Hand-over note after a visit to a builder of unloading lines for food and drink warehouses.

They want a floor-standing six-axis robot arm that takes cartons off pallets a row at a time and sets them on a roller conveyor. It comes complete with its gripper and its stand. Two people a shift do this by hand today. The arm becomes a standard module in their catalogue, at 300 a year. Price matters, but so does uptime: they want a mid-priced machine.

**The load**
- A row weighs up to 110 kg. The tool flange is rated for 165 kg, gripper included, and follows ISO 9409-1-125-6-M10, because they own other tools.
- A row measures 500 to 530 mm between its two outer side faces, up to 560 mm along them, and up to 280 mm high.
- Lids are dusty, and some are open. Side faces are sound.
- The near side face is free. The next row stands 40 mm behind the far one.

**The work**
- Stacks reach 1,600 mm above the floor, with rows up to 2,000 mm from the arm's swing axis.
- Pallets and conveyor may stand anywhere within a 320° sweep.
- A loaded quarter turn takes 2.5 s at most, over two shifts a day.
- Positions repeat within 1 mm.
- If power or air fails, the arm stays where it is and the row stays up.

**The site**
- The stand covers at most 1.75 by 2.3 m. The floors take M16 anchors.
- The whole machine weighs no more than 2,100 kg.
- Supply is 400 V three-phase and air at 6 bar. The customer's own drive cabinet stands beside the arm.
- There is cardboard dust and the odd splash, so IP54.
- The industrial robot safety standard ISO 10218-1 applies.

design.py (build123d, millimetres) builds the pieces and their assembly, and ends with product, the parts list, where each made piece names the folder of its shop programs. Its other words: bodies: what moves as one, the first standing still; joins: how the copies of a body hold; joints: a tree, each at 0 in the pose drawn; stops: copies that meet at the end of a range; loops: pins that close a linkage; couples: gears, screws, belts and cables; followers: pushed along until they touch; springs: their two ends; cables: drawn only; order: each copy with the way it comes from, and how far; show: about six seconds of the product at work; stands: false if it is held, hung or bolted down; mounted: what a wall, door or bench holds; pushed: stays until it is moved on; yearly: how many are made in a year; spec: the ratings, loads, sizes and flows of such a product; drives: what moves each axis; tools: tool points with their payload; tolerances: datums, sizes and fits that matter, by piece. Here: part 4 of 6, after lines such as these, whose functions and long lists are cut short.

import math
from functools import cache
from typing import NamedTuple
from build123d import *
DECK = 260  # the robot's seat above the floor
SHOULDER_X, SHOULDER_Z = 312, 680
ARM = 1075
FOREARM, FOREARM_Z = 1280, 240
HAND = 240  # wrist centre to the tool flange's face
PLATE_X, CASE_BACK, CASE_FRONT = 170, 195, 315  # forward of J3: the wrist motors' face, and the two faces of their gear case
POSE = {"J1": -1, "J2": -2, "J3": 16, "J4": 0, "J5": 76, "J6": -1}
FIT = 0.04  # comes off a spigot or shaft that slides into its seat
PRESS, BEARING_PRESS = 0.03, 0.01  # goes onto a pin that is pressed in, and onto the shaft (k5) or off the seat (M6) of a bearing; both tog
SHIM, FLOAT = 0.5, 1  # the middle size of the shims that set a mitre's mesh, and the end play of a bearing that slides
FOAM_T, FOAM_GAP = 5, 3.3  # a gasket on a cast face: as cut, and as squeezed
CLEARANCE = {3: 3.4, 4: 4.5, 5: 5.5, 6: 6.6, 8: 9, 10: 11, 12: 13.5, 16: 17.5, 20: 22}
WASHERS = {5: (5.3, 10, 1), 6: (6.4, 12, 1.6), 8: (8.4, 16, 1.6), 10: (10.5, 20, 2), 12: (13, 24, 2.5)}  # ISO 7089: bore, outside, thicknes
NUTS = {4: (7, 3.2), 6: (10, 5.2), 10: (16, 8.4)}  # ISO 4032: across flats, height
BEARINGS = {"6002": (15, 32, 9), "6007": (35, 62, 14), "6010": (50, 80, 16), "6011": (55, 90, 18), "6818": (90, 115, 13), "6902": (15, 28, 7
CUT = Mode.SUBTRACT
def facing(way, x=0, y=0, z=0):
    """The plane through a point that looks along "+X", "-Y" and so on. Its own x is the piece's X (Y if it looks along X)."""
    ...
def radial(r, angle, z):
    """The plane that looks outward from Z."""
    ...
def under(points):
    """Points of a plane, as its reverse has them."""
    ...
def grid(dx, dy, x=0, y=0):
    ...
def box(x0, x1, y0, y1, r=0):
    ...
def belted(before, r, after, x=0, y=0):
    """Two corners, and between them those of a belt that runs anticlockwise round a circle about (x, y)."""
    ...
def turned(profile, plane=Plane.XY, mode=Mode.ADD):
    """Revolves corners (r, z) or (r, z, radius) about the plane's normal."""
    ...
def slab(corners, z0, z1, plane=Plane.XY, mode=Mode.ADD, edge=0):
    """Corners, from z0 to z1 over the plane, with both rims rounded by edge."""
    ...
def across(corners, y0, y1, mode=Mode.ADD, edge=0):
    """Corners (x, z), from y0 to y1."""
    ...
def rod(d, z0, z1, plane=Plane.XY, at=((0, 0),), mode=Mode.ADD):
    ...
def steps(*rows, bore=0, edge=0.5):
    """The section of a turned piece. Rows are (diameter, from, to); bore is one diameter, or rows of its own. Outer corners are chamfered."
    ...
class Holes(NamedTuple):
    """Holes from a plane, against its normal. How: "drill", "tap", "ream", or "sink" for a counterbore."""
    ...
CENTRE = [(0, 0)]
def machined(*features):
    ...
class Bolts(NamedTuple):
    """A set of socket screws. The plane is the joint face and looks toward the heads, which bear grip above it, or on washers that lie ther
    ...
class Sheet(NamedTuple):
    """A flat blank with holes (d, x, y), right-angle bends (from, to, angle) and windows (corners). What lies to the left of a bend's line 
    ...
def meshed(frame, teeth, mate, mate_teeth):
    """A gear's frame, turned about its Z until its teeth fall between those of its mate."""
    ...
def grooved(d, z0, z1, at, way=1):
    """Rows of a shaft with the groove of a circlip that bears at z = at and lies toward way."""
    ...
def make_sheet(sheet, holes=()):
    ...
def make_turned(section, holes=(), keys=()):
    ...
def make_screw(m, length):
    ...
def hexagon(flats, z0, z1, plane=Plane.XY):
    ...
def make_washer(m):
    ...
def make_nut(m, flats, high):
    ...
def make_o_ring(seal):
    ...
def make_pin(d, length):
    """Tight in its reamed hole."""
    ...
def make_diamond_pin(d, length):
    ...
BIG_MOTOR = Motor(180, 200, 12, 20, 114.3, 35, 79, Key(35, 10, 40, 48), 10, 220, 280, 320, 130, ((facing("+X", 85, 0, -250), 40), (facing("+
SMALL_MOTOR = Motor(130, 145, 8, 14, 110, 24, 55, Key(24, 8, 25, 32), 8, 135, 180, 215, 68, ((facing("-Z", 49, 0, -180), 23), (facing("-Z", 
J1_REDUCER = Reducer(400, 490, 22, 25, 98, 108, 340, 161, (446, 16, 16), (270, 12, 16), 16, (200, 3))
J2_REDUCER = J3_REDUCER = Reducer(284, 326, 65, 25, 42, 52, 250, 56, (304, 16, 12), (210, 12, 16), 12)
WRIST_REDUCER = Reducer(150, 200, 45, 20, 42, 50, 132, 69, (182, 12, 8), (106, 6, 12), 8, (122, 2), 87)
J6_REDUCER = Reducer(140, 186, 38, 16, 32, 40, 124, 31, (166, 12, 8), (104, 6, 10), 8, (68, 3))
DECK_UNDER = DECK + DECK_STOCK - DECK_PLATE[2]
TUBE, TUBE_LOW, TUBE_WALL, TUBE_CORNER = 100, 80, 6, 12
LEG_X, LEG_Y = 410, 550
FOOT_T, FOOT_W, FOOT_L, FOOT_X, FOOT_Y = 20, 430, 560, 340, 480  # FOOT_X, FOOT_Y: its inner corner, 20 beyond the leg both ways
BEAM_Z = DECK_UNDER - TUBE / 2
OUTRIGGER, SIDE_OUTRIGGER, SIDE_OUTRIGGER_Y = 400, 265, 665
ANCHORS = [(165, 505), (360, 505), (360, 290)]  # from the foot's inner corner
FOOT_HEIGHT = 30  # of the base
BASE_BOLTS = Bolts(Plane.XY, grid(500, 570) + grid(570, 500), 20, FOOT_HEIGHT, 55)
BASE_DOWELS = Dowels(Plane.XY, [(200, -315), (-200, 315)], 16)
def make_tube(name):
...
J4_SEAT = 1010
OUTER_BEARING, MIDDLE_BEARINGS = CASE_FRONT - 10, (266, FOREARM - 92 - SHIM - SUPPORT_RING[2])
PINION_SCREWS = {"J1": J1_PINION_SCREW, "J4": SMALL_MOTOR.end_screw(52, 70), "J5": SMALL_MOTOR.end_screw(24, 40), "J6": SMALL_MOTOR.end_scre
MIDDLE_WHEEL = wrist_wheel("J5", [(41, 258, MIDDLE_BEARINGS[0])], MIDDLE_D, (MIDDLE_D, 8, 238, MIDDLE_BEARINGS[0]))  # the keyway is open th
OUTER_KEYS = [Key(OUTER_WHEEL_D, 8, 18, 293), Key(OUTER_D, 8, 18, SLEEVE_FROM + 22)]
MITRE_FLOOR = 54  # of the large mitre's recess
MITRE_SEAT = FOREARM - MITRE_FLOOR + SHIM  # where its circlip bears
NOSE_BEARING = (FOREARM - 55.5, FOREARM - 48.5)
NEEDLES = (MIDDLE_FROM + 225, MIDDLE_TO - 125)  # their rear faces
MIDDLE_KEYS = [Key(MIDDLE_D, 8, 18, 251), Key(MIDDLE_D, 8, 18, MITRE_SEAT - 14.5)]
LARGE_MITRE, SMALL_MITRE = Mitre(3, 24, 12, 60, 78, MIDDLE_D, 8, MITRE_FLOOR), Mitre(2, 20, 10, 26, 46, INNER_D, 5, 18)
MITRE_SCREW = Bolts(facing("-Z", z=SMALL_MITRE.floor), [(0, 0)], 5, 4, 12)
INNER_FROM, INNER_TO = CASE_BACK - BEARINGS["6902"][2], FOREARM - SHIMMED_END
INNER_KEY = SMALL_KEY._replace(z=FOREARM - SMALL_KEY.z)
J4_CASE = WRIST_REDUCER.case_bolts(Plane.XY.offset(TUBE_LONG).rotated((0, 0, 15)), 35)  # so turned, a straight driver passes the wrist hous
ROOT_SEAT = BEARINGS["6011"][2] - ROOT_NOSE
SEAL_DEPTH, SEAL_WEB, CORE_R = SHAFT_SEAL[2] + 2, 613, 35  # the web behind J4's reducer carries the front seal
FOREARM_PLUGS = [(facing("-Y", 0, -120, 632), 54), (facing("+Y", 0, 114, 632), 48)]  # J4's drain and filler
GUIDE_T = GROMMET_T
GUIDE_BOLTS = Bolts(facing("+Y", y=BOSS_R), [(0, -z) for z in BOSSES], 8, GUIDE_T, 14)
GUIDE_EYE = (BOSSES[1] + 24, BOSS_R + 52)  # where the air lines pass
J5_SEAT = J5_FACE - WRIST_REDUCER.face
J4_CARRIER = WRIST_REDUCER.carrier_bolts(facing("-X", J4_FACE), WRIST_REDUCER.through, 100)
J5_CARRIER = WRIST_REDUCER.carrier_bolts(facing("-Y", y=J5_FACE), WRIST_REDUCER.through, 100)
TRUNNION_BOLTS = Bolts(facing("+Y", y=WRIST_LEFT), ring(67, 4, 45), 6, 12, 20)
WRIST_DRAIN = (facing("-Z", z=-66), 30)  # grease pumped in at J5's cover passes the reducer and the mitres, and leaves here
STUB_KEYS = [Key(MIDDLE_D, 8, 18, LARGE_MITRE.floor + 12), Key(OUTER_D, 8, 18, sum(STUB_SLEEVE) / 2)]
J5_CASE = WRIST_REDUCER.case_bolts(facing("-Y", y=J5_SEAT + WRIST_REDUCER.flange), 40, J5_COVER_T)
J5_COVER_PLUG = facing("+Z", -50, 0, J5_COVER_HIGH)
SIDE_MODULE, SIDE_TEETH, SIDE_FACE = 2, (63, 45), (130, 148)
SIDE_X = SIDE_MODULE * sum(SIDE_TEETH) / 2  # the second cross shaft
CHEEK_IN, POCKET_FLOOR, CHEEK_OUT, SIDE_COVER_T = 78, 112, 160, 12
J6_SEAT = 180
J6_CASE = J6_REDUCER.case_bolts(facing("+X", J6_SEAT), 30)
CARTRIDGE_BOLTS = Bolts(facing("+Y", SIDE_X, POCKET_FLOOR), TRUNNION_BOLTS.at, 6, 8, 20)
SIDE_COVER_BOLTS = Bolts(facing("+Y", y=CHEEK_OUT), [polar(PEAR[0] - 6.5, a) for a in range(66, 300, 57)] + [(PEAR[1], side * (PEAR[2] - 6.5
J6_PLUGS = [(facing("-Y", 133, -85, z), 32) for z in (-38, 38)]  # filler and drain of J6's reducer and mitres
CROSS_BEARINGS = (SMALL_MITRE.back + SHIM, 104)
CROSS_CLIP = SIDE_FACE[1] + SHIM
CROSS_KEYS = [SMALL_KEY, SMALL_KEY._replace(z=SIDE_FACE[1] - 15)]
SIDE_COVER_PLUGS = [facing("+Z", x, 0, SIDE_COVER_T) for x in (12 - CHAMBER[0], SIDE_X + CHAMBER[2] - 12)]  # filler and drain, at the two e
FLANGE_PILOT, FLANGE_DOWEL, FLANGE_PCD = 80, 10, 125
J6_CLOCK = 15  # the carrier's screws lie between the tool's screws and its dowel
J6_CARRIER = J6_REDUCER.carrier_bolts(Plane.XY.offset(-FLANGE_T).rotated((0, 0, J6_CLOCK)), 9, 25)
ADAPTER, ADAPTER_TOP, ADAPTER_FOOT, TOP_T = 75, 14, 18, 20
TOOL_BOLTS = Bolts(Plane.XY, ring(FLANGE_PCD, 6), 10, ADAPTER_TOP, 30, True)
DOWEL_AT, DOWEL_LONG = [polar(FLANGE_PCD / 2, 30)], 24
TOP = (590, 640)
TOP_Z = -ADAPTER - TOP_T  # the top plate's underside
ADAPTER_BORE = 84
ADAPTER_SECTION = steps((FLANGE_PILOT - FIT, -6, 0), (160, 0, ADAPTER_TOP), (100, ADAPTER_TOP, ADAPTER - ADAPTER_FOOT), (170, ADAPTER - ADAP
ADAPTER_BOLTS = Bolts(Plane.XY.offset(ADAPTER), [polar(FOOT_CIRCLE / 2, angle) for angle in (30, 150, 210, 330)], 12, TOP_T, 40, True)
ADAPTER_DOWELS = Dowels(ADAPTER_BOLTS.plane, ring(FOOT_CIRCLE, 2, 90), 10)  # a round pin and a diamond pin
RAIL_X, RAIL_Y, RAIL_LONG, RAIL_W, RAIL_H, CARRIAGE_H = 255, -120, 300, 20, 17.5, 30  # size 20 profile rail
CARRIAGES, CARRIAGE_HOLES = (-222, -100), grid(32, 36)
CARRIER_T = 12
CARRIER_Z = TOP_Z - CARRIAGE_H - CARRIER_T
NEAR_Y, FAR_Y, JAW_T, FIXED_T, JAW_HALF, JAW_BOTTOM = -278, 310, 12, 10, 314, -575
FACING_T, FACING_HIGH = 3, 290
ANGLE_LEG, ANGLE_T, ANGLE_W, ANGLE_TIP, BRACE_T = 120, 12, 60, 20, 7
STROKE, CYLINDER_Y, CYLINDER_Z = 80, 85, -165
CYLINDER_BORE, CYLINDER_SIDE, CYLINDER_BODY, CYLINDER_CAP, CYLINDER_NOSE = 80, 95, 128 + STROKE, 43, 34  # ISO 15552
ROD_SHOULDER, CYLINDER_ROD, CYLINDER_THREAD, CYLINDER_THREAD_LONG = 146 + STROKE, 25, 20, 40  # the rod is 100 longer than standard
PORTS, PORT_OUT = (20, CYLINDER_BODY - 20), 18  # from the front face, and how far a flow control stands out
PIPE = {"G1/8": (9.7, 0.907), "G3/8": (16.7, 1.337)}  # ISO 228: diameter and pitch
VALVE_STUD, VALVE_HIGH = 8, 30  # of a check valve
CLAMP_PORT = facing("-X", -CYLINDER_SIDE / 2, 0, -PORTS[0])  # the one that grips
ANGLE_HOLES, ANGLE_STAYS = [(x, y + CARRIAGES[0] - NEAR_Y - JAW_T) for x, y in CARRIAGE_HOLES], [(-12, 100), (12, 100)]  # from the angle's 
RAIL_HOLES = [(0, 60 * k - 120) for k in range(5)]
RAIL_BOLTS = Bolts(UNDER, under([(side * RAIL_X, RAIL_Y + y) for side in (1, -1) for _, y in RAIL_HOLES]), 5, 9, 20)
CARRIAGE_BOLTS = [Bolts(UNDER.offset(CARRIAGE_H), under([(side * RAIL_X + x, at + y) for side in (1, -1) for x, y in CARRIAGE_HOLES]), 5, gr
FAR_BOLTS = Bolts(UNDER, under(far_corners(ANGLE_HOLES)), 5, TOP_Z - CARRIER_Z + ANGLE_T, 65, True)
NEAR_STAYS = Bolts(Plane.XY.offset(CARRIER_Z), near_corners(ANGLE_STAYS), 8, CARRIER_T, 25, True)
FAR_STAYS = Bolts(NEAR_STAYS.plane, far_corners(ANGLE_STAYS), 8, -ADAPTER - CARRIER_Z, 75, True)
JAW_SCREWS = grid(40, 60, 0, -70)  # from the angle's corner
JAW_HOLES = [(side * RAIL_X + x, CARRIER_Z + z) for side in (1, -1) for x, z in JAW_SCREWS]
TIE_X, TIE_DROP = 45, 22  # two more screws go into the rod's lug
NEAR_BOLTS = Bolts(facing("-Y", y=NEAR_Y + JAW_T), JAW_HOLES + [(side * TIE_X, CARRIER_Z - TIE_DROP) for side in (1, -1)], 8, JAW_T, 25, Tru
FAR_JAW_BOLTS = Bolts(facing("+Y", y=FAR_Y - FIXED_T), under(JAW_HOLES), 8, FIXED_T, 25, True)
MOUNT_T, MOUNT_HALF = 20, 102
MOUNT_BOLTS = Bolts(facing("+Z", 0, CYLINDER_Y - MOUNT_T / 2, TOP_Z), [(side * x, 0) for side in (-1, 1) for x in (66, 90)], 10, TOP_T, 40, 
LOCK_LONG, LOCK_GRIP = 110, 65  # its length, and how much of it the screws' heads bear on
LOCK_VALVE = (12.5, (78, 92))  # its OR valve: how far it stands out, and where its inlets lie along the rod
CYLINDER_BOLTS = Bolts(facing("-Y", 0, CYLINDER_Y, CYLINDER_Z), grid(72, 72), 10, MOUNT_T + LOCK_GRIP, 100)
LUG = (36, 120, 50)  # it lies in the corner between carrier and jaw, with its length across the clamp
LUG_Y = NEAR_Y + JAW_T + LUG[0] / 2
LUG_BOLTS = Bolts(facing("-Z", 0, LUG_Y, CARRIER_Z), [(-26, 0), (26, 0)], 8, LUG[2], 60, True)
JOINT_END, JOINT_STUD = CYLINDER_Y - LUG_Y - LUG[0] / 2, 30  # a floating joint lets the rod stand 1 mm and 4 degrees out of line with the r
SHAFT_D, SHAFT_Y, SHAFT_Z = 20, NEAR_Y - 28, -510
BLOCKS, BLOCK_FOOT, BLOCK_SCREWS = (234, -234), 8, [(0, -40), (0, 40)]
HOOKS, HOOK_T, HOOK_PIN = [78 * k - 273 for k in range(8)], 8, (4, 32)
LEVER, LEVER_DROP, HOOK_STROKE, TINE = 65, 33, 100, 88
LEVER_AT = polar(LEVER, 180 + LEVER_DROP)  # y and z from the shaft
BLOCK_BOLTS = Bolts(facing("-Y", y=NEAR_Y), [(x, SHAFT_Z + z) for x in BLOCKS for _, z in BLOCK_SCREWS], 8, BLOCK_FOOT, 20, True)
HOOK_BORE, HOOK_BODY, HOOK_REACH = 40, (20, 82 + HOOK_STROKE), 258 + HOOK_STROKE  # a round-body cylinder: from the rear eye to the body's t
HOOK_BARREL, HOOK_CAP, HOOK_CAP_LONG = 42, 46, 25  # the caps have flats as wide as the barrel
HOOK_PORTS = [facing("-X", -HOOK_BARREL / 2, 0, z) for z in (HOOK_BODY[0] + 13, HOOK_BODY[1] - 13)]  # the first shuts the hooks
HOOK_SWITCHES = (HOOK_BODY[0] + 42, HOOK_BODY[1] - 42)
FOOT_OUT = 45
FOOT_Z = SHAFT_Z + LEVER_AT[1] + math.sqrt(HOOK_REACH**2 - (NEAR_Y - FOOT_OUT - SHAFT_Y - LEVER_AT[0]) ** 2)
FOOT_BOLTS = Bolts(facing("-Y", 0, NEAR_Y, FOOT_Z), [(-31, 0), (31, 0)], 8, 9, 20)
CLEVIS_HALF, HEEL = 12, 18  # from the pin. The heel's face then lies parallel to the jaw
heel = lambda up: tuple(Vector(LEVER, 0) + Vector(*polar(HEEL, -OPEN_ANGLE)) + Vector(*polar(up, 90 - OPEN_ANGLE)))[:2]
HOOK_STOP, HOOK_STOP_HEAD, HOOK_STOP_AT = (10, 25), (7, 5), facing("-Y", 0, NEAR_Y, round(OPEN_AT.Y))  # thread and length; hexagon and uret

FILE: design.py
HOSE = 20  # the sleeve round the clamp's four hoses and its switches' lead
HOSE_BOLTS = Bolts(facing("+Z", -200, 0, -ADAPTER), [(-17, 0), (17, 0)], 5, 30, 40)
HOSE_WAY = (44, -148, -128)  # the clamp cylinder's hoses go down through it
TOP_WINDOWS = [[(-215, -300, 20), (215, -300, 20), (215, -105, 20), (-105, -105, 20), (-105, -170, 20), (-215, -170, 20)], box(-150, 150, 112, 298, 20)]  # they take out 7 kg; the first leaves the hoses' hole whole
TOP_SHEET = Sheet(TOP_T, box(-TOP[0] / 2, TOP[0] / 2, -TOP[1] / 2, TOP[1] / 2, 12), [(ADAPTER_BORE, 0, 0), HOSE_WAY], windows=TOP_WINDOWS)
CARRIER_HALF = [(RAIL_X + 35, NEAR_Y, 6), (RAIL_X + 35, CARRIAGES[1] + 36, 6), (RAIL_X - ANGLE_W / 2, CARRIAGES[1] + 36, 6), (RAIL_X - ANGLE_W / 2, NEAR_Y + 59, 24)]
CARRIER_SHEET = Sheet(CARRIER_T, CARRIER_HALF + [(-x, y, r) for x, y, r in CARRIER_HALF[::-1]])
JAW_OUTLINE = [(-JAW_HALF, JAW_BOTTOM, 4), (JAW_HALF, JAW_BOTTOM, 4), (JAW_HALF, CARRIER_Z - 22), (JAW_HALF - 20, CARRIER_Z - 2), (20 - JAW_HALF, CARRIER_Z - 2), (-JAW_HALF, CARRIER_Z - 22)]
JAW_SHEET = Sheet(JAW_T, JAW_OUTLINE, windows=[box(x - 62, x + 62, -230, -165, 15) for x in (-142, 142)])
FIXED_SHEET = Sheet(FIXED_T, [*JAW_OUTLINE[:2], (JAW_HALF, CARRIER_Z), (JAW_HALF - 34, TOP_Z - 2), (34 - JAW_HALF, TOP_Z - 2), (-JAW_HALF, CARRIER_Z)], [(CLEARANCE[8], *at) for at in JAW_HOLES], windows=[box(-205, 205, -230, -118, 20)])
FACING = Sheet(FACING_T, box(-JAW_HALF, JAW_HALF, JAW_BOTTOM, JAW_BOTTOM + FACING_HIGH, 4))
ANGLE_OUTLINE = [(0, 0), (ANGLE_LEG, 0), (ANGLE_LEG, ANGLE_TIP, 4), (ANGLE_TIP, ANGLE_LEG, 4), (0, ANGLE_LEG)]
ANGLE_REACH = ANGLE_LEG + ANGLE_TIP - BRACE_T * math.sqrt(2) - ANGLE_T
ANGLE_HOLLOW = [(ANGLE_T, ANGLE_T, 3), (ANGLE_REACH, ANGLE_T, 3), (ANGLE_T, ANGLE_REACH, 3)]
MOUNT_SHEET = Sheet(MOUNT_T, [(-MOUNT_HALF, TOP_Z), (-MOUNT_HALF, TOP_Z - 30, 6), (-50, CYLINDER_Z - 52, 8), (50, CYLINDER_Z - 52, 8), (MOUNT_HALF, TOP_Z - 30, 6), (MOUNT_HALF, TOP_Z)], [(46, 0, CYLINDER_Z)])
HOOK_SHEET = Sheet(HOOK_T, [(-16, 16, 16), (-16, -12, 16), (-8, -34, 30), (-8, -84, 12), (TINE - 12, -82, 8), (TINE, -75, 2), (TINE, -72, 1), (8, -72, 6), (8, -34, 30), (16, -12, 16), (16, 16, 16)])
LEVER_SHEET = Sheet(12, [(-19, -19, 19), (14, -19), (*heel(-12), 10), (*heel(16), 4), (LEVER + 12, 12, 11), (14, 19), (-19, 19, 19)])
LEVER_PIN, FOOT_PIN, LEVER_DOWEL = (12, 28), (12, 48), (6, 38)
CLEVIS_CLIP = -12.1  # behind the rod's clevis, from its middle
SPACER, SPACER_AT = (44, 110, TOP_Z - CARRIER_Z), 56  # its middle, from the angle's corner
SPACER_BLOCK = (SPACER, 0, [Holes(Plane.XY.offset(SPACER[2]), [(x, SPACER_AT - y) for x, y in at], CLEARANCE[m], SPACER[2]) for at, m in ((ANGLE_HOLES, FAR_BOLTS.m), (ANGLE_STAYS, FAR_STAYS.m))])
ADAPTER_HOLES = [
    Holes(facing("-Z"), under(TOOL_BOLTS.at), CLEARANCE[10], ADAPTER_TOP),
    Holes(facing("-Z"), under(DOWEL_AT), FLANGE_DOWEL + 2 * PRESS, ADAPTER_TOP, "ream"),
    Holes(ADAPTER_BOLTS.plane, TOOL_BOLTS.at, 22, ADAPTER_FOOT),  # the tool's screws and their driver pass through these
    ADAPTER_BOLTS.tapped(ADAPTER_FOOT),
    ADAPTER_DOWELS.tight(),
]
TOP_HOLES = [
    *(Holes(facing("-Z"), under(at), CLEARANCE[m], TOP_T) for at, m in ((ADAPTER_BOLTS.at, 12), ([(x, MOUNT_BOLTS.plane.origin.Y) for x, _ in MOUNT_BOLTS.at], 10), (FAR_STAYS.at, FAR_STAYS.m))),
    Holes(Plane.XY.offset(TOP_T), ADAPTER_DOWELS.at, ADAPTER_DOWELS.d + 2 * PRESS, ADAPTER_DOWELS.length / 2 + 0.5, "ream", True),  # blind, so that neither pin can drop out
    *(bolts.on(facing("-Z")).tapped(TOP_T) for bolts in (RAIL_BOLTS, FAR_BOLTS)),
    HOSE_BOLTS.on(facing("-Z", HOSE_BOLTS.plane.origin.X)).tapped(TOP_T),
]
CARRIER_HOLES = [Holes(facing("-Z"), CARRIAGE_BOLTS[0].at + CARRIAGE_BOLTS[1].at, CLEARANCE[5], CARRIER_T), NEAR_STAYS.on(Plane.XY).clear(), LUG_BOLTS.on(facing("-Z", y=LUG_Y)).tapped(CARRIER_T)]
MOVING_JAW_HOLES = [NEAR_BOLTS.on(Plane.XY).clear(), BLOCK_BOLTS.on(Plane.XY.offset(JAW_T)).tapped(JAW_T), FOOT_BOLTS.on(facing("+Z", 0, FOOT_Z, JAW_T)).tapped(JAW_T), Holes(facing("+Z", 0, HOOK_STOP_AT.origin.Z, JAW_T), CENTRE, HOOK_STOP[0], JAW_T, "tap")]
CORNER_HOLES = [
    Holes(facing("-Y"), [(y, x) for x, y in ANGLE_HOLES], CLEARANCE[5], ANGLE_T),
    Holes(facing("-Y"), [(y, x) for x, y in ANGLE_STAYS], 8, ANGLE_T, "tap"),
    Holes(facing("-X"), [(-z, x) for x, z in JAW_SCREWS], 8, ANGLE_T, "tap"),
    *(Holes(facing("+Y", y, ANGLE_LEG + ANGLE_TIP - y + 6, x), CENTRE, 11, 24, "sink") for x, y in ANGLE_HOLES),  # through the brace, for the screws and their driver
]
MOUNT_SCREWS = CYLINDER_BOLTS.on(facing("+Z", y=CYLINDER_Z))
MOUNT_HOLES = [MOUNT_SCREWS._replace(grip=MOUNT_T).clear(), MOUNT_BOLTS.on(facing("+Y", 0, TOP_Z, MOUNT_T / 2)).tapped()]
ROD_LUG = (LUG, 0, [
    Holes(Plane.XY.offset(LUG[2]), [(y, x) for x, y in LUG_BOLTS.at], CLEARANCE[8], LUG[2]),
    Holes(facing("+X", LUG[0] / 2, 0, CYLINDER_Z - CARRIER_Z + LUG[2]), CENTRE, CYLINDER_THREAD, LUG[0], "tap", pitch=1.5),
    Holes(facing("-X", -LUG[0] / 2, 0, LUG[2] - TIE_DROP), [(-TIE_X, 0), (TIE_X, 0)], NEAR_BOLTS.m, NEAR_BOLTS.thread, "tap", True),
])
HOOK_SHAFT_SECTION = steps((SHAFT_D, HOOKS[0] - 15, HOOKS[-1] + 15), edge=0)
HOOK_SHAFT_HOLES = [Holes(facing("+X", SHAFT_D / 2), [(0, z) for z in HOOKS], HOOK_PIN[0], SHAFT_D, "ream"), Holes(radial(SHAFT_D / 2, LEVER_DROP - 90, 0), CENTRE, LEVER_DOWEL[0], SHAFT_D, "ream")]
HOOK_HOLES = [Holes(Plane.XY.offset(HOOK_T), CENTRE, SHAFT_D + FIT, HOOK_T, "ream"), Holes(facing("+X", HOOK_PIN[1] / 2 + 1, 0, HOOK_T / 2), CENTRE, HOOK_PIN[0], HOOK_PIN[1] + 2, "ream")]
LEVER_HOLES = [Holes(Plane.XY.offset(LEVER_SHEET.t), CENTRE, SHAFT_D + FIT, LEVER_SHEET.t, "ream"), Holes(Plane.XY.offset(LEVER_SHEET.t), [(LEVER, 0)], LEVER_PIN[0] + 0.1, LEVER_SHEET.t), Holes(facing("+Y", 0, LEVER_DOWEL[1] / 2, LEVER_SHEET.t / 2), CENTRE, *LEVER_DOWEL, "ream")]


@cache
def make_corner_angle():
    """A braced extrusion. Its corner lies on Z: the leg along X meets the plate above, the leg along Y the jaw."""
    with BuildPart() as angle:
        slab(ANGLE_OUTLINE, -ANGLE_W / 2, ANGLE_W / 2)
        slab(ANGLE_HOLLOW, -ANGLE_W / 2, ANGLE_W / 2, mode=CUT)
        machined(*CORNER_HOLES)
    return angle.part


@cache
def make_rail():
    with BuildPart() as rail:
        half, waist = RAIL_W / 2, 7.3
        side = [(half, 0), (half, 5), (waist, 8), (waist, 11), (half, 14), (half, RAIL_H)]
        across(side + [(-x, z) for x, z in side[::-1]], -RAIL_LONG / 2, RAIL_LONG / 2)
        rod(6, 0, RAIL_H, at=RAIL_HOLES, mode=CUT)
        rod(9.5, RAIL_BOLTS.grip, RAIL_H, at=RAIL_HOLES, mode=CUT)
    return rail.part


CARRIAGE_TAPS = Bolts(Plane.XY.offset(CARRIAGE_H), CARRIAGE_HOLES, 5, 0, 6)


@cache
def make_carriage():
    with BuildPart() as carriage:
        across(box(-22, 22, 4.6, CARRIAGE_H), -25, 25)
        across(box(-21, 21, 5, CARRIAGE_H - 1, 2), -39, 39)
        side = [(10.05, 0), (10.05, 5), (7.35, 8.05), (7.35, 10.95), (10.05, 13.95), (10.05, RAIL_H + 0.05)]
        across(side + [(-x, z) for x, z in side[::-1]], -40, 40, CUT)
        machined(CARRIAGE_TAPS.tapped())
    return carriage.part


def make_clamp_cylinder():
    """The front face is z = 0, and the rod points to +z."""
    half = CYLINDER_SIDE / 2
    with BuildPart() as body:
        slab(box(2 - half, half - 2, 2 - half, half - 2, 12), -CYLINDER_BODY, 0)
        for z in (0, CYLINDER_CAP - CYLINDER_BODY):
            slab(box(-half, half, -half, half, 6), z - CYLINDER_CAP, z)
        rod(45, 0, CYLINDER_NOSE)
        rod(18, half - 1, half + PORT_OUT, facing("-X", z=-PORTS[1]))  # flow control
        rod(PIPE["G3/8"][0], -VALVE_STUD - 2, 0, CLAMP_PORT, mode=CUT)
        for z in (CYLINDER_CAP + 14, CYLINDER_BODY - CYLINDER_CAP - 14):
            slab(box(-half - 2, 3 - half, 14, 20), -z - 12, 12 - z)  # reed switches
        turned(steps((CYLINDER_BORE, CYLINDER_CAP - CYLINDER_BODY, -CYLINDER_CAP), (CYLINDER_ROD + 0.1, -CYLINDER_CAP, CYLINDER_NOSE), edge=0), mode=CUT)
        machined(CYLINDER_BOLTS.on(Plane.XY).tapped())
    return body.part


def make_clamp_rod():
    return make_turned(steps((CYLINDER_BORE - 0.2, CYLINDER_CAP + STROKE - CYLINDER_BODY, -CYLINDER_CAP), (CYLINDER_ROD, -CYLINDER_CAP, ROD_SHOULDER), (CYLINDER_THREAD, ROD_SHOULDER, ROD_SHOULDER + CYLINDER_THREAD_LONG)))


def make_rod_lock():
    """In the cylinder's frame. The block on its side is its OR valve; its jaws and springs are left out"""
    half, end, screws = CYLINDER_SIDE / 2, MOUNT_T + LOCK_LONG, CYLINDER_BOLTS.on(Plane.XY)
    with BuildPart() as lock:
        slab(box(-half, half, -half, half, 6), MOUNT_T, end)
        slab(box(-half - LOCK_VALVE[0], 1 - half, -9, 9), LOCK_VALVE[1][0] - 8, LOCK_VALVE[1][1] + 8)
        turned(steps((46, MOUNT_T, CYLINDER_NOSE + 2), (CYLINDER_ROD + 0.1, CYLINDER_NOSE + 2, end), edge=0), mode=CUT)
        machined(screws.clear(), screws.sunk(LOCK_LONG - LOCK_GRIP))
    return lock.part


def make_floating_joint():
    """In the cylinder's frame. Its ball and slide are left out"""
    with BuildPart() as joint:
        hexagon(30, ROD_SHOULDER, ROD_SHOULDER + CYLINDER_THREAD_LONG)
        turned(steps((45, ROD_SHOULDER + CYLINDER_THREAD_LONG, JOINT_END - 10), (28, JOINT_END - 10, JOINT_END), (CYLINDER_THREAD, JOINT_END, JOINT_END + JOINT_STUD)))
        rod(CYLINDER_THREAD, ROD_SHOULDER, ROD_SHOULDER + CYLINDER_THREAD_LONG + 3, mode=CUT)
    return joint.part


def make_check_valve(size):
    """It is screwed into the cylinder's port, so that the air stays in if a hose fails. The hose goes into its top, and the pilot's tube into its side."""
    d = PIPE[size][0]
    with BuildPart() as valve:
        turned(steps((d, -VALVE_STUD, 0), (d + 8, 0, VALVE_HIGH - 8), (14, VALVE_HIGH - 8, VALVE_HIGH)))
        hexagon(d + 9, 0, 6)
        rod(8, 0, d / 2 + 10, facing("+X", z=14))
    return valve.part


def make_hook_cylinder():
    """The rear eye lies on X, and the rod points to +z."""
    half, (rear, front) = HOOK_BARREL / 2, HOOK_BODY
    with BuildPart() as body:
        for z in (rear, front - HOOK_CAP_LONG):
            turned(steps((HOOK_CAP, z, z + HOOK_CAP_LONG), edge=1.5))
        slab(box(-half, half, -HOOK_CAP, HOOK_CAP), rear, front, mode=Mode.INTERSECT)
        rod(HOOK_BARREL - 0.4, rear + HOOK_CAP_LONG, front - HOOK_CAP_LONG)
        slab([(-12, rear), (-12, -12, 12), (12, -12, 12), (12, rear)], -16, 16, Plane.YZ)
        rod(FOOT_PIN[0] + 0.1, -16, 16, Plane.YZ, mode=CUT)
        for z in HOOK_SWITCHES:  # reed switches on their bands
            rod(HOOK_BARREL + 1, z - 4, z + 4)
            slab(box(-half - 7, 0.5 - half, -4, 4), z - 12, z + 12)
        turned(steps((HOOK_BORE, rear + HOOK_CAP_LONG, front - HOOK_CAP_LONG), (16.1, front - HOOK_CAP_LONG, front), edge=0), mode=CUT)
        rod(PIPE["G1/8"][0], -VALVE_STUD - 2, 0, HOOK_PORTS[0], mode=CUT)
        rod(12, -1, PORT_OUT, HOOK_PORTS[1])  # flow control
    return body.part


def make_hook_rod():
    rear, front = HOOK_BODY
    with BuildPart() as piston:
        turned(steps((HOOK_BORE - 0.2, rear + HOOK_CAP_LONG + HOOK_STROKE, front - HOOK_CAP_LONG), (16, front - HOOK_CAP_LONG, HOOK_REACH - 72)))
        slab(box(-CLEVIS_HALF, CLEVIS_HALF, -CLEVIS_HALF, CLEVIS_HALF, 2), HOOK_REACH - 72, HOOK_REACH + 14)  # rod clevis, DIN 71752 G 12 x 48
        slab(box(-LEVER_SHEET.t / 2 - 0.2, LEVER_SHEET.t / 2 + 0.2, -12, 12), HOOK_REACH - 48, HOOK_REACH + 14, mode=CUT)
        rod(LEVER_PIN[0], -12, 12, facing("+X", z=HOOK_REACH), mode=CUT)
    return piston.part


def make_clevis_pin():
    d, length = LEVER_PIN
    return make_turned(steps(*grooved(d, 12 - length, 12, CLEVIS_CLIP, -1), (17, 12, 14.5), edge=0.4))


def make_clevis_foot():
    with BuildPart() as foot:
        slab(box(-40, 40, -15, 15, 4), 0, FOOT_BOLTS.grip)
        for x in (-22.2, 16.2):
            slab([(-15, 4), (15, 4), (12, FOOT_OUT + 12, 10), (-12, FOOT_OUT + 12, 10)], x, x + 6, Plane.YZ)
        rod(FOOT_PIN[0], -24, 24, facing("+X", z=FOOT_OUT), mode=CUT)
        machined(FOOT_BOLTS.on(Plane.XY).clear())
    return foot.part


def make_hose_clamp():
    """Its two halves as one"""
    with BuildPart() as clamp:
        slab(box(-24, 24, -15, 15, 4), 0, HOSE_BOLTS.grip)
        rod(HOSE, -20, 20, facing("+Y", z=HOSE_BOLTS.grip / 2), mode=CUT)
        machined(HOSE_BOLTS.on(Plane.XY).clear())
    return clamp.part


@cache
def make_pillow_block():
    """KP004: it stands on z = 0, and the shaft lies along X."""
    high = NEAR_Y - SHAFT_Y
    with BuildPart() as block:
        slab(box(-10, 10, -50, 50, 6), 0, BLOCK_FOOT)
        slab(belted((30, BLOCK_FOOT - 2), 26, (-30, BLOCK_FOOT - 2), 0, high), -9, 9, Plane.YZ)
        turned(steps((29.1, -20, -4.05), (32.1, -4.05, 4.05), (29.1, 4.05, 20), edge=0), facing("+X", z=high), CUT)
        rod(CLEARANCE[BLOCK_BOLTS.m] + 1, 0, BLOCK_FOOT, at=BLOCK_SCREWS, mode=CUT)
    return block.part


SET_SCREW, SET_SCREW_AT = (6, 6), facing("-X", -SHAFT_D / 2 - 6, 0, 14)


@cache
def make_block_insert():
    """The inner ring, with the tapped hole for one of its two set screws"""
    with BuildPart() as insert:
        turned(steps((29, -9, -4), (32, -4, 4), (29, 4, 19), bore=SHAFT_D))
        rod(SET_SCREW[0], -8, 0, SET_SCREW_AT, mode=CUT)
    return insert.part


def make_tool_adapter():
    return make_turned(ADAPTER_SECTION, ADAPTER_HOLES)


def make_top_plate():
    return make_sheet(TOP_SHEET, TOP_HOLES)


def make_carrier_plate():
    return make_sheet(CARRIER_SHEET, CARRIER_HOLES)


def make_jaw_spacer():
    return make_block(*SPACER_BLOCK)


def make_moving_jaw():
    return make_sheet(JAW_SHEET, MOVING_JAW_HOLES)


def make_fixed_jaw():
    return make_sheet(FIXED_SHEET)


def make_hook_stop():
    (m, length), (head, pad) = HOOK_STOP, HOOK_STOP_HEAD
    with BuildPart() as bolt:
        turned(steps((m, -length, 0), (16, 0, head + pad)))
        hexagon(17, 0, head)
    return bolt.part


def make_jaw_facing():
    return make_sheet(FACING)


def make_cylinder_mount():
    return make_sheet(MOUNT_SHEET, MOUNT_HOLES)


def make_rod_lug():
    return make_block(*ROD_LUG)


def make_hook_shaft():
    return make_turned(HOOK_SHAFT_SECTION, HOOK_SHAFT_HOLES)


def make_hook():
    return make_sheet(HOOK_SHEET, HOOK_HOLES)


def make_hook_lever():
    return make_sheet(LEVER_SHEET, LEVER_HOLES)


# ---------------------------------------------------------------- where the links stand
BASE = Pos(0, 0, DECK) * Rot(0, 0, 180)
TURRET = BASE * Rot(0, 0, POSE["J1"])
LOWER = TURRET * Pos(SHOULDER_X, 0, SHOULDER_Z) * Rot(0, POSE["J2"], 0)
ELBOW = LOWER * Pos(0, 0, ARM) * Rot(0, POSE["J3"], 0)
WRIST = ELBOW * Pos(FOREARM, 0, FOREARM_Z) * Rot(POSE["J4"], 0, 0)
TILT = WRIST * Rot(0, POSE["J5"], 0)
FLANGE = TILT * Pos(HAND, 0, 0) * Rot(POSE["J6"], 0, 0) * Rot(0, 90, 0)
OVER = Rot(180, 0, 0)
GRIP = FLANGE * OVER


def on(frame, plane):
    return frame * plane.location


def up(z):
    return Pos(0, 0, z)


def aimed(origin, z_dir, x_dir):
    return Plane(origin, x_dir=x_dir, z_dir=z_dir).location


def mounted(frame, plane, turn=0):
    """A motor whose flange lies on the plane."""
    return on(frame, plane) * Rot(0, 180, 0) * Rot(0, 0, turn)


CAN = TURRET * Pos(PIVOT_X, BALANCER_Y, PIVOT_Z) * Rot(0, math.degrees(math.atan2(EYE_AT.X, EYE_AT.Y)), 0)
DRIVE = on(ELBOW, facing("+X", z=FOREARM_Z))
FORE = on(ELBOW, ROOT)
MOTOR_AT = {"J1": mounted(TURRET, J1_MOTOR_BOLTS.plane), "J2": mounted(TURRET, J2_LEFT, 90), "J3": mounted(ELBOW, J3_LEFT, 90), **{axis: DRIVE * Pos(*at, PLATE_X) for axis, at in WRIST_MOTOR_AT.items()}}
MAIN_AXES = ("J1", "J2", "J3")
ROTOR_AT = {**MOTOR_AT, "J1": meshed(MOTOR_AT["J1"], J1_TEETH[0], TURRET, J1_TEETH[1]), **{axis: meshed(MOTOR_AT[axis], teeth[0], DRIVE, teeth[1]) for axis, (teeth, *_) in WRIST_STAGES.items()}}
MITRES = DRIVE * up(FOREARM) * OVER
STUB = meshed(on(WRIST, facing("-Y")), LARGE_MITRE.teeth, MITRES, LARGE_MITRE.teeth)
FIRST_CROSS = meshed(on(WRIST, facing("+Y")), SMALL_MITRE.teeth, MITRES, SMALL_MITRE.teeth)
SECOND_CROSS = meshed(on(TILT, facing("+Y", SIDE_X)), SIDE_TEETH[1], FIRST_CROSS, SIDE_TEETH[0])
J6_INPUT = meshed(on(TILT, facing("+X", SIDE_X)), SMALL_MITRE.teeth, SECOND_CROSS, SMALL_MITRE.teeth)
CROSSES = [FIRST_CROSS, SECOND_CROSS]
HOOK_SHAFT = on(GRIP, facing("+X", 0, SHAFT_Y, SHAFT_Z))
LEVER_ARM = HOOK_SHAFT * Rot(0, 0, 180 + LEVER_DROP)
HOOK_CYLINDER = GRIP * aimed((0, NEAR_Y - FOOT_OUT, FOOT_Z), (0, SHAFT_Y + LEVER_AT[0] - NEAR_Y + FOOT_OUT, SHAFT_Z + LEVER_AT[1] - FOOT_Z), (1, 0, 0))
CLAMP_CYLINDER = on(GRIP, CYLINDER_BOLTS.plane)
CONNECTOR_AT = on(BASE, BOX_AT)
CORNERS, SIDES, LOW_Z = grid(2, 2), (1, -1), FOOT_T + TUBE_LOW / 2
OUTRIGGERS = [aimed((x * LEG_X, y * (LEG_Y + TUBE / 2), LOW_Z), (0, y, 0), (-x, 0, 0)) for x, y in CORNERS]
SIDE_OUTRIGGERS = [aimed((x * (LEG_X + TUBE / 2), y * SIDE_OUTRIGGER_Y, LOW_Z), (x, 0, 0), (0, -y, 0)) for x, y in CORNERS]
ANGLES = [GRIP * aimed((side * RAIL_X, y, CARRIER_Z), (-way, 0, 0), (0, way, 0)) for y, way in ((NEAR_Y + JAW_T, 1), (FAR_Y - FIXED_T, -1)) for side in SIDES]
HARNESS_CLAMPS = [on(TURRET, plane) for plane in TURRET_CLAMPS] + [on(LOWER, plane.offset(BRACKET_T)) for plane in ARM_CLAMPS] + [on(ELBOW, ELBOW_CLAMP)]
JUNCTIONS = [on(TURRET, TURRET_JUNCTION), on(ELBOW, ELBOW_JUNCTION)]
SMALL_MITRES = [MITRES, *CROSSES, J6_INPUT]
CASE_AT = {"J1": on(TURRET, J1_CASE.plane), "J2": on(TURRET, J2_RIGHT), "J3": on(ELBOW, J3_RIGHT), "J4": on(FORE, J4_CASE.plane), "J5": on(TILT, facing("+Y", y=J5_SEAT)), "J6": on(TILT, J6_CASE.plane)}
CARRIER_AT = {
    "J1": on(BASE, J1_CASE.plane),
    "J2": on(LOWER, facing("-Y", y=J2_SEAT)),
    "J3": on(LOWER, facing("-Y", 0, J3_SEAT, ARM)),
    "J4": on(WRIST, facing("+X", J4_SEAT - FOREARM)),
    "J5": on(WRIST, facing("+Y", y=J5_SEAT)),
    "J6": FLANGE * up(J6_SEAT - HAND) * Rot(0, 0, J6_CLOCK),
}
J5_COVER_AT, SIDE_COVER_AT = on(TILT, facing("-Y", y=J5_SEAT)), on(TILT, facing("+Y", y=CHEEK_OUT))
EARTHS = [on(BASE, EARTH_BOLT.plane) * Rot(0, 0, 90), CONNECTOR_AT * Pos(*under(EARTH_STUD.at)[0], BOX_T)]
STOP_AT, PADS = on(BASE, facing("-Y", STOP_X, 0, STOP_Z)), [on(LOWER, plane) for plane in ARM_PADS]
CUPS_AT = [STOP_AT * up(CUP_Y), STOP_AT * OVER * up(CUP_Y)]
GREASE_PORTS = [(TURRET, TURRET_PLUGS), (ELBOW, ELBOW_PLUGS), (FORE, FOREARM_PLUGS), (TILT, J6_PLUGS), (WRIST, [WRIST_DRAIN])]
CHECK_VALVES = [on(CLAMP_CYLINDER, CLAMP_PORT), on(HOOK_CYLINDER, HOOK_PORTS[0])]

PLACES = {  # the pieces of which there are several
    "Cross beam": [aimed((-LEG_X - TUBE / 2, y * LEG_Y, BEAM_Z), (1, 0, 0), (0, -y, 0)) for y in SIDES],
    "Side beam": [aimed((x * LEG_X, TUBE / 2 - LEG_Y, BEAM_Z), (0, 1, 0), (-x, 0, 0)) for x in SIDES],
    "Leg": [aimed((x * LEG_X, y * LEG_Y, FOOT_T), (0, 0, 1), (-x, 0, 0)) for x, y in CORNERS],
    "Foot plate": [aimed((x * FOOT_X, y * FOOT_Y, FOOT_T * (x != y)), (0, 0, x * y), (x, 0, 0)) for x, y in CORNERS],
    "Outrigger": OUTRIGGERS,
    "Side outrigger": SIDE_OUTRIGGERS,
    "Tube cap": [place * up(OUTRIGGER) for place in OUTRIGGERS] + [place * up(SIDE_OUTRIGGER) for place in SIDE_OUTRIGGERS],
    "Beam cap": [aimed((x * (LEG_X + TUBE / 2), y * LEG_Y, BEAM_Z), (x, 0, 0), (0, 1, 0)) for x, y in CORNERS],
    "Anchor": [Pos(x * (FOOT_X + u), y * (FOOT_Y + v), FOOT_T) for x, y in CORNERS for u, v in ANCHORS],
    "Eye bolt": [BASE * Pos(x, y, FOOT_HEIGHT) for x, y in EYES],
    "Cover gasket": [on(BASE, plane) for plane in BASE_COVER_AT],
    "Base cover": [on(BASE, plane.offset(FOAM_GAP)) for plane in BASE_COVER_AT],
    "Box side": [on(CONNECTOR_AT, facing("+X", x)) for x in (BOX_HALF[0] - BOX_T, -BOX_HALF[0])],
    "Standoff": STANDOFFS.places(BASE),
    **{name: [CONNECTOR_AT * Pos(*at)] for name, at in SOCKETS.items()},
    "Panel socket nut": [CONNECTOR_AT * Pos(*at, BOX_T) for at in under(SOCKET_BOLTS.at)],
    "Toothed lock washer": EARTHS,
    "Earth lug": [place * up(LOCK_WASHER_T) for place in EARTHS],
    "Stop cup": CUPS_AT,
    "Stop cushion": [place * up(CUP_LONG) for place in CUPS_AT],
    "Stop rubber": [on(pad, facing("+X", PAD[0] / 2, 0, PAD[2] / 2)) for pad in PADS],
    "Jack screw": [on(CAN, JACK_AT) * Pos(*at) for at in JACKING],
    "Board post": [CONNECTOR_AT * Pos(*at, BOX_T) for at in BOARD_BOLTS.at],
    "Centre wheel bearing": [TURRET * up(WHEEL_FROM + k * BEARINGS["6818"][2]) for k in range(2)],
    "Main motor": [MOTOR_AT[axis] for axis in MAIN_AXES],
    "Main rotor": [ROTOR_AT[axis] for axis in MAIN_AXES],
    "Wrist motor": [MOTOR_AT[axis] for axis in WRIST_STAGES],
    "Wrist rotor": [ROTOR_AT[axis] for axis in WRIST_STAGES],

    "Power plug": [on(MOTOR_AT[axis], BIG_MOTOR.sockets[0][0]) for axis in MAIN_AXES],
    "Encoder plug": [on(MOTOR_AT[axis], BIG_MOTOR.sockets[1][0]) for axis in MAIN_AXES],
    **{name: [on(MOTOR_AT[axis], plane) * Rot(0, 0, -90) for axis in WRIST_STAGES] for name, (plane, _) in zip(("Angled plug", "Angled encoder plug"), SMALL_MOTOR.sockets)},
    "Plate dowel": [DRIVE * Pos(*at, CASE_BACK) for at in PLATE_DOWELS],
    "Set screw": [on(HOOK_SHAFT * up(x), SET_SCREW_AT) for x in BLOCKS],
    "Grease plug": [on(frame, plane) for frame, ports in GREASE_PORTS for plane, _ in ports] + [on(J5_COVER_AT, J5_COVER_PLUG), *(on(SIDE_COVER_AT, plane) for plane in SIDE_COVER_PLUGS), on(BASE, J1_DRAIN)],
    "Grommet": [on(ELBOW, PANEL_AT) * Pos(*PANEL_WAY), FORE * Pos(0, GUIDE_EYE[1], GUIDE_EYE[0] - GUIDE_T / 2)],
    "Blanking plug": [on(ELBOW, facing("-Y", x, WEB_RIGHT, z)) for x, z in ELBOW_TOOLING_AT],
    "Buffer": [on(TURRET, plane) for plane in buffer_planes()],
    "Harness clamp": HARNESS_CLAMPS,
    "Junction box": JUNCTIONS,
    "Pivot pin": [on(TURRET, plane) for plane in PIVOTS],
    "Pivot pin screw": [on(TURRET, plane.offset(PIVOT_SCREW[1])) for plane in PIVOT_SCREWS],
    "Pivot bush": [on(CAN, plane.offset(-TRUNNION_BUSH[2])) for plane in CAN_SIDES],
    "Harness bracket": [on(LOWER, plane) for plane in ARM_CLAMPS],
    "Stop pad": PADS,
    "Shaft seal": [FORE * up(ROOT_SEAT + SEAL_DEPTH) * OVER, FORE * up(SEAL_WEB - SEAL_DEPTH)],
    "Bearing 6002": [frame * up(z) for frame in CROSSES for z in CROSS_BEARINGS],
    "Bearing 6007": [DRIVE * up(z) for z in MIDDLE_BEARINGS],
    "Bearing 6902": [DRIVE * up(z) for z in (INNER_FROM, NOSE_BEARING[0])],
    "Needle bearing": [DRIVE * up(z) for z in NEEDLES],
    "Large key": [on(frame, key.floor) for frame, keys in ((DRIVE, OUTER_KEYS + MIDDLE_KEYS), (STUB, STUB_KEYS)) for key in keys],
    "Small key": [on(DRIVE, INNER_KEY.floor)] + [on(frame, key.floor) for frame in CROSSES for key in CROSS_KEYS],
    "Circlip 35": [DRIVE * up(MIDDLE_WHEEL.face[0]) * OVER, DRIVE * up(MITRE_SEAT), STUB * up(MITRE_FLOOR - SHIM) * OVER],
    "Circlip 15": [frame * up(CROSS_CLIP) for frame in CROSSES] + [DRIVE * up(NOSE_BEARING[0]) * OVER],
    "Large shim": [frame * up(z) for frame in (MITRES, STUB) for z in (LARGE_MITRE.back, MITRE_FLOOR - SHIM)],
    "Small shim": [frame * up(z) for frame in CROSSES for z in (SMALL_MITRE.back, SIDE_FACE[1])] + [MITRES * up(SMALL_MITRE.back)],
    "End shim": [frame * up(SMALL_MITRE.floor) for frame in (MITRES, J6_INPUT)],
    "Large mitre gear": [MITRES, STUB],
    "Small mitre gear": SMALL_MITRES,
    "Cross shaft": CROSSES,
    "Rail": [GRIP * Pos(x * RAIL_X, RAIL_Y, TOP_Z) * OVER for x in SIDES],
    "Carriage": [GRIP * Pos(x * RAIL_X, y, TOP_Z) * OVER for x in SIDES for y in CARRIAGES],
    "Corner angle": ANGLES,
    "Jaw spacer": [GRIP * Pos(x * RAIL_X, FAR_Y - FIXED_T - SPACER_AT, CARRIER_Z) for x in SIDES],
    "Jaw facing": [on(GRIP, facing("-Y", y=y)) for y in (NEAR_Y + JAW_T + FACING_T, FAR_Y - FIXED_T)],
    "Pillow block": [on(GRIP, facing("-Y", x, NEAR_Y, SHAFT_Z)) for x in BLOCKS],
    "Pillow block insert": [HOOK_SHAFT * up(x) for x in BLOCKS],
    "Hook": [HOOK_SHAFT * up(x - HOOK_T / 2) for x in HOOKS],
    "Hook pin": [on(HOOK_SHAFT, facing("+X", z=x)) for x in HOOKS],
}

O_RINGS = {  # each O-ring, and the frames in which it stands
    "Main motor seal": (BIG_MOTOR.seal, PLACES["Main motor"]),
    "Wrist motor seal": (SMALL_MOTOR.seal, PLACES["Wrist motor"]),
    "J1 case seal": (J1_REDUCER.case_seal, [CASE_AT["J1"]]),
    "Arm case seal": (J2_REDUCER.case_seal, [CASE_AT["J2"], CASE_AT["J3"]]),
    "Wrist case seal": (WRIST_REDUCER.case_seal, [CASE_AT["J4"], CASE_AT["J5"]]),
    "J6 case seal": (J6_REDUCER.case_seal, [CASE_AT["J6"]]),
    "J1 carrier seal": (J1_REDUCER.carrier_seal, [CARRIER_AT["J1"]]),
    "Wrist carrier seal": (WRIST_REDUCER.carrier_seal, [CARRIER_AT["J4"], CARRIER_AT["J5"]]),
    "J6 carrier seal": (J6_REDUCER.carrier_seal, [CARRIER_AT["J6"]]),
    "Sleeve foot seal": (SLEEVE_RING, [BASE]),
}
PLACES.update({name: [frame * up(seal.middle) for frame in frames] for name, (seal, frames) in O_RINGS.items()})

SCREWS = {  # each set of socket screws, and the frames in which it stands
    "Base screw": (BASE_BOLTS, [BASE]),
    "Base cover screw": (BASE_COVER_BOLTS, PLACES["Cover gasket"]),
    "Connector box screw": (BOX_BOLTS, [CONNECTOR_AT]),
    "Panel socket screw": (SOCKET_BOLTS, [CONNECTOR_AT]),
    "Earth stud": (EARTH_STUD, [CONNECTOR_AT]),
    "Board screw": (BOARD_BOLTS, [CONNECTOR_AT]),
    "Board post screw": (POST_BOLTS, [CONNECTOR_AT]),
    "Stop bar screw": (STOP_BAR_BOLT, [BASE]),
    "Earth screw": (EARTH_BOLT, [BASE]),
    "Base clamp screw": (SHORT_CLAMP_BOLTS, [on(BASE, BASE_CLAMP)]),
    "Hanger screw": (HANGER_BOLTS, [BASE]),
    "Sleeve screw": (SLEEVE_BOLTS, [BASE]),
    "J1 carrier screw": (J1_CARRIER, [BASE]),
    "J1 case screw": (J1_CASE, [TURRET]),
    "Centre wheel screw": (WHEEL_BOLTS, [TURRET]),
    "Input gear screw": (INPUT_SCREW, PLACES["Main rotor"][1:]),
    "Dog screw": (DOG_BOLTS, [on(TURRET, DOG_AT)]),
    "J1 motor screw": (J1_MOTOR_BOLTS, [TURRET]),
    "J2 motor screw": (J2_MOTOR_BOLTS, [TURRET]),
    "J2 case screw": (J2_CASE, [TURRET]),
    "Guard screw": (GUARD_BOLTS, [TURRET]),
    "Roof screw": (ROOF_BOLTS, [TURRET]),
    "Clamp screw": (CLAMP_BOLTS, HARNESS_CLAMPS[:4]),
    "Elbow clamp screw": (SHORT_CLAMP_BOLTS, HARNESS_CLAMPS[4:]),
    "Junction box screw": (JUNCTION_BOLTS, JUNCTIONS),
    "Can cover screw": (CAN_BOLTS, [CAN]),
    "Can lid screw": (LID_BOLTS, [CAN]),
    "Rod bush screw": (BUSH_BOLTS, [CAN]),
    "Rod pin screw": (ROD_PIN_BOLTS, [LOWER]),
    "J2 carrier screw": (J2_CARRIER, [LOWER]),
    "J3 carrier screw": (J3_CARRIER, [LOWER]),
    "Stop pad screw": (PAD_BOLTS, PADS),
    "J3 case screw": (J3_CASE, [ELBOW]),
    "J3 motor screw": (J3_MOTOR_BOLTS, [ELBOW]),
    "Motor plate screw": (PLATE_BOLTS, [ELBOW]),
    "Wrist motor screw": (WRIST_MOTOR_BOLTS, PLACES["Wrist motor"]),
    **{f"{axis} pinion screw": (bolts, [ROTOR_AT[axis]]) for axis, bolts in PINION_SCREWS.items()},
    "Panel screw": (PANEL_BOLTS, [on(ELBOW, PANEL_AT)]),
    "Valve screw": (VALVE_BOLTS, [on(ELBOW, PANEL_AT)]),
    "Forearm screw": (ROOT_BOLTS, [FORE]),
    "Hose guide screw": (GUIDE_BOLTS, [FORE]),
    "J4 case screw": (J4_CASE, [FORE]),
    "J4 carrier screw": (J4_CARRIER, [WRIST]),
    "J5 carrier screw": (J5_CARRIER, [WRIST]),
    "Trunnion screw": (TRUNNION_BOLTS, [WRIST]),
    "Mitre screw": (MITRE_SCREW, SMALL_MITRES),
    "J5 case screw": (J5_CASE, [TILT]),
    "Cartridge screw": (CARTRIDGE_BOLTS, [TILT]),
    "Side cover screw": (SIDE_COVER_BOLTS, [TILT]),
    "J6 case screw": (J6_CASE, [TILT]),
    "Flange screw": (J6_CARRIER, [FLANGE]),
    "Tool screw": (TOOL_BOLTS, [FLANGE]),
    "Adapter screw": (ADAPTER_BOLTS, [FLANGE]),
    "Rail screw": (RAIL_BOLTS, [GRIP]),
    "Front carriage screw": (CARRIAGE_BOLTS[0], [GRIP]),
    "Rear carriage screw": (CARRIAGE_BOLTS[1], [GRIP]),
    "Spacer screw": (FAR_BOLTS, [GRIP]),
    "Carrier screw": (NEAR_STAYS, [GRIP]),
    "Stay screw": (FAR_STAYS, [GRIP]),
    "Moving jaw screw": (NEAR_BOLTS, [GRIP]),
    "Fixed jaw screw": (FAR_JAW_BOLTS, [GRIP]),
    "Mount screw": (MOUNT_BOLTS, [GRIP]),
    "Cylinder screw": (CYLINDER_BOLTS, [GRIP]),
    "Lug screw": (LUG_BOLTS, [GRIP]),
    "Pillow block screw": (BLOCK_BOLTS, [GRIP]),
    "Clevis foot screw": (FOOT_BOLTS, [GRIP]),
    "Hose clamp screw": (HOSE_BOLTS, [GRIP]),
}
PLACES.update({name: [place for frame in frames for place in bolts.places(frame)] for name, (bolts, frames) in SCREWS.items()})
WASHER_SETS = {name.replace("screw", "washer"): name for name, (bolts, _) in SCREWS.items() if bolts.washers}
PLACES.update({name: [place * up(-WASHERS[SCREWS[screw][0].m][2]) for place in PLACES[screw]] for name, screw in WASHER_SETS.items()})

DOWELS = {  # each set of dowels, the frames in which it stands, and the piece in which it is tight
    "Base dowel": (BASE_DOWELS, [BASE], "Deck plate"),
    "J1 carrier dowel": (J1_REDUCER.carrier_dowel(J1_CARRIER), [BASE], "Base"),
    "J1 case dowel": (J1_REDUCER.case_dowel(J1_CASE), [TURRET], "Turret"),
    "J2 case dowel": (J2_REDUCER.case_dowel(J2_CASE), [TURRET], "Turret"),
    "J2 carrier dowel": (J2_REDUCER.carrier_dowel(J2_CARRIER), [LOWER], "Lower arm"),
    "J3 carrier dowel": (J3_REDUCER.carrier_dowel(J3_CARRIER), [LOWER], "Lower arm"),
    "Stop pad dowel": (PAD_DOWEL, PADS, "Lower arm"),
    "J3 case dowel": (J3_REDUCER.case_dowel(J3_CASE), [ELBOW], "Elbow housing"),
    "Forearm dowel": (ROOT_DOWEL, [FORE], "Elbow housing"),
    "J4 case dowel": (WRIST_REDUCER.case_dowel(J4_CASE), [FORE], "Forearm"),
    "J4 carrier dowel": (WRIST_REDUCER.carrier_dowel(J4_CARRIER), [WRIST], "Wrist housing"),
    "J5 carrier dowel": (WRIST_REDUCER.carrier_dowel(J5_CARRIER), [WRIST], "Wrist housing"),
    "J5 case dowel": (WRIST_REDUCER.case_dowel(J5_CASE), [TILT], "Tilting body"),
    "J6 case dowel": (J6_REDUCER.case_dowel(J6_CASE), [TILT], "Tilting body"),
    "Flange dowel": (J6_REDUCER.carrier_dowel(J6_CARRIER), [FLANGE], "Tool flange"),
    "Adapter dowel": (ADAPTER_DOWELS.one(0), [FLANGE], "Tool adapter"),
    "Adapter diamond pin": (ADAPTER_DOWELS.one(1), [FLANGE], "Tool adapter"),
}
PLACES.update({name: [place for frame in frames for place in pins.places(frame)] for name, (pins, frames, _) in DOWELS.items()})


def placed(name, piece):
    return [place * piece for place in PLACES[name]]


def screws(name):
    return placed(name, make_screw(SCREWS[name][0].m, SCREWS[name][0].length))


def washers(name):
    return placed(name, make_washer(SCREWS[WASHER_SETS[name]][0].m))


def dowels(name):
    pins = DOWELS[name][0]
    return placed(name, (make_diamond_pin if pins.diamond else make_pin)(pins.d, pins.length))


def o_rings(name):
    return placed(name, make_o_ring(O_RINGS[name][0]))


if __name__ == "__main__":
    assembly = Compound(children=[
        up(DECK_UNDER) * make_deck_plate(),  # Deck plate-1
        *placed("Cross beam", make_tube("cross beam")),  # Cross beam
        *placed("Side beam", make_tube("side beam")),  # Side beam
        *placed("Leg", make_tube("leg")),  # Leg
        *placed("Outrigger", make_tube("outrigger")),  # Outrigger
        *placed("Side outrigger", make_tube("side outrigger")),  # Side outrigger
        *placed("Tube cap", make_tube_cap()),  # Tube cap
        *placed("Beam cap", make_beam_cap()),  # Beam cap
        *placed("Foot plate", make_foot_plate()),  # Foot plate
        *placed("Anchor", make_anchor()),  # Anchor
        BASE * make_base(),  # Base-1
        *placed("Eye bolt", make_eye_bolt()),  # Eye bolt
        *placed("Cover gasket", make_cover_gasket()),  # Cover gasket
        *placed("Base cover", make_base_cover()),  # Base cover
        *placed("Standoff", make_standoff()),  # Standoff
        on(BASE, STANDOFFS.plane) * make_box_gasket(),  # Box gasket-1
        CONNECTOR_AT * make_connector_box(),  # Connector box-1
        *placed("Box side", make_box_side()),  # Box side
        BASE * aimed((BASE_BACK - BOX_DEPTH, 0, BOX_Z + BOX_HALF[1]), (0, 0, -1), (-1, 0, 0)) * make_connector_hood(),  # Connector hood-1
        *placed("Panel socket", make_panel_socket()),  # Panel socket
        *placed("Wrist power socket", make_panel_socket()),  # Wrist power socket
        *placed("Signal socket", make_panel_socket()),  # Signal socket
        *placed("Panel socket nut", make_nut(4, *NUTS[4])),  # Panel socket nut
        CONNECTOR_AT * Pos(*AIR_INLET) * make_air_inlet(),  # Air inlet-1
        CONNECTOR_AT * Pos(*AIR_INLET, BOX_T) * make_nut(AIR_INLET_HOLE, 22, 6),  # Air inlet nut-1
        *placed("Board post", make_board_post()),  # Board post
        CONNECTOR_AT * Pos(*BOARD_AT, BOX_T + BOARD_POST) * make_battery_board(),  # Battery board-1
        on(BASE, SWITCH_AT) * make_travel_switch(),  # Travel switch-1
        on(BASE, SWITCH_AT) * make_nut(SWITCH_THREAD, 24, 4),  # Switch nut-1
        *placed("Toothed lock washer", make_lock_washer()),  # Toothed lock washer
        *placed("Earth lug", make_earth_lug()),  # Earth lug
        EARTHS[1] * up(LOCK_WASHER_T + LUG_T) * make_nut(6, *NUTS[6]),  # Earth nut-1
        on(BASE, HANGER_AT) * make_clamp_hanger(),  # Clamp hanger-1
        on(BASE, BASE_CLAMP) * make_harness_clamp(BASE_HARNESS),  # Base clamp-1
        STOP_AT * make_stop_bar(),  # Stop bar-1
        STOP_AT * Pos(SLIDE_REACH, 0, -SLIDE[2] / 2) * make_stop_slide(),  # Stop slide-1
        STOP_AT * up(-SLIDE[2] / 2) * make_wrapped_bush(*SLIDE_BUSH),  # Slide bush-1
        *placed("Stop cup", make_stop_cup()),  # Stop cup
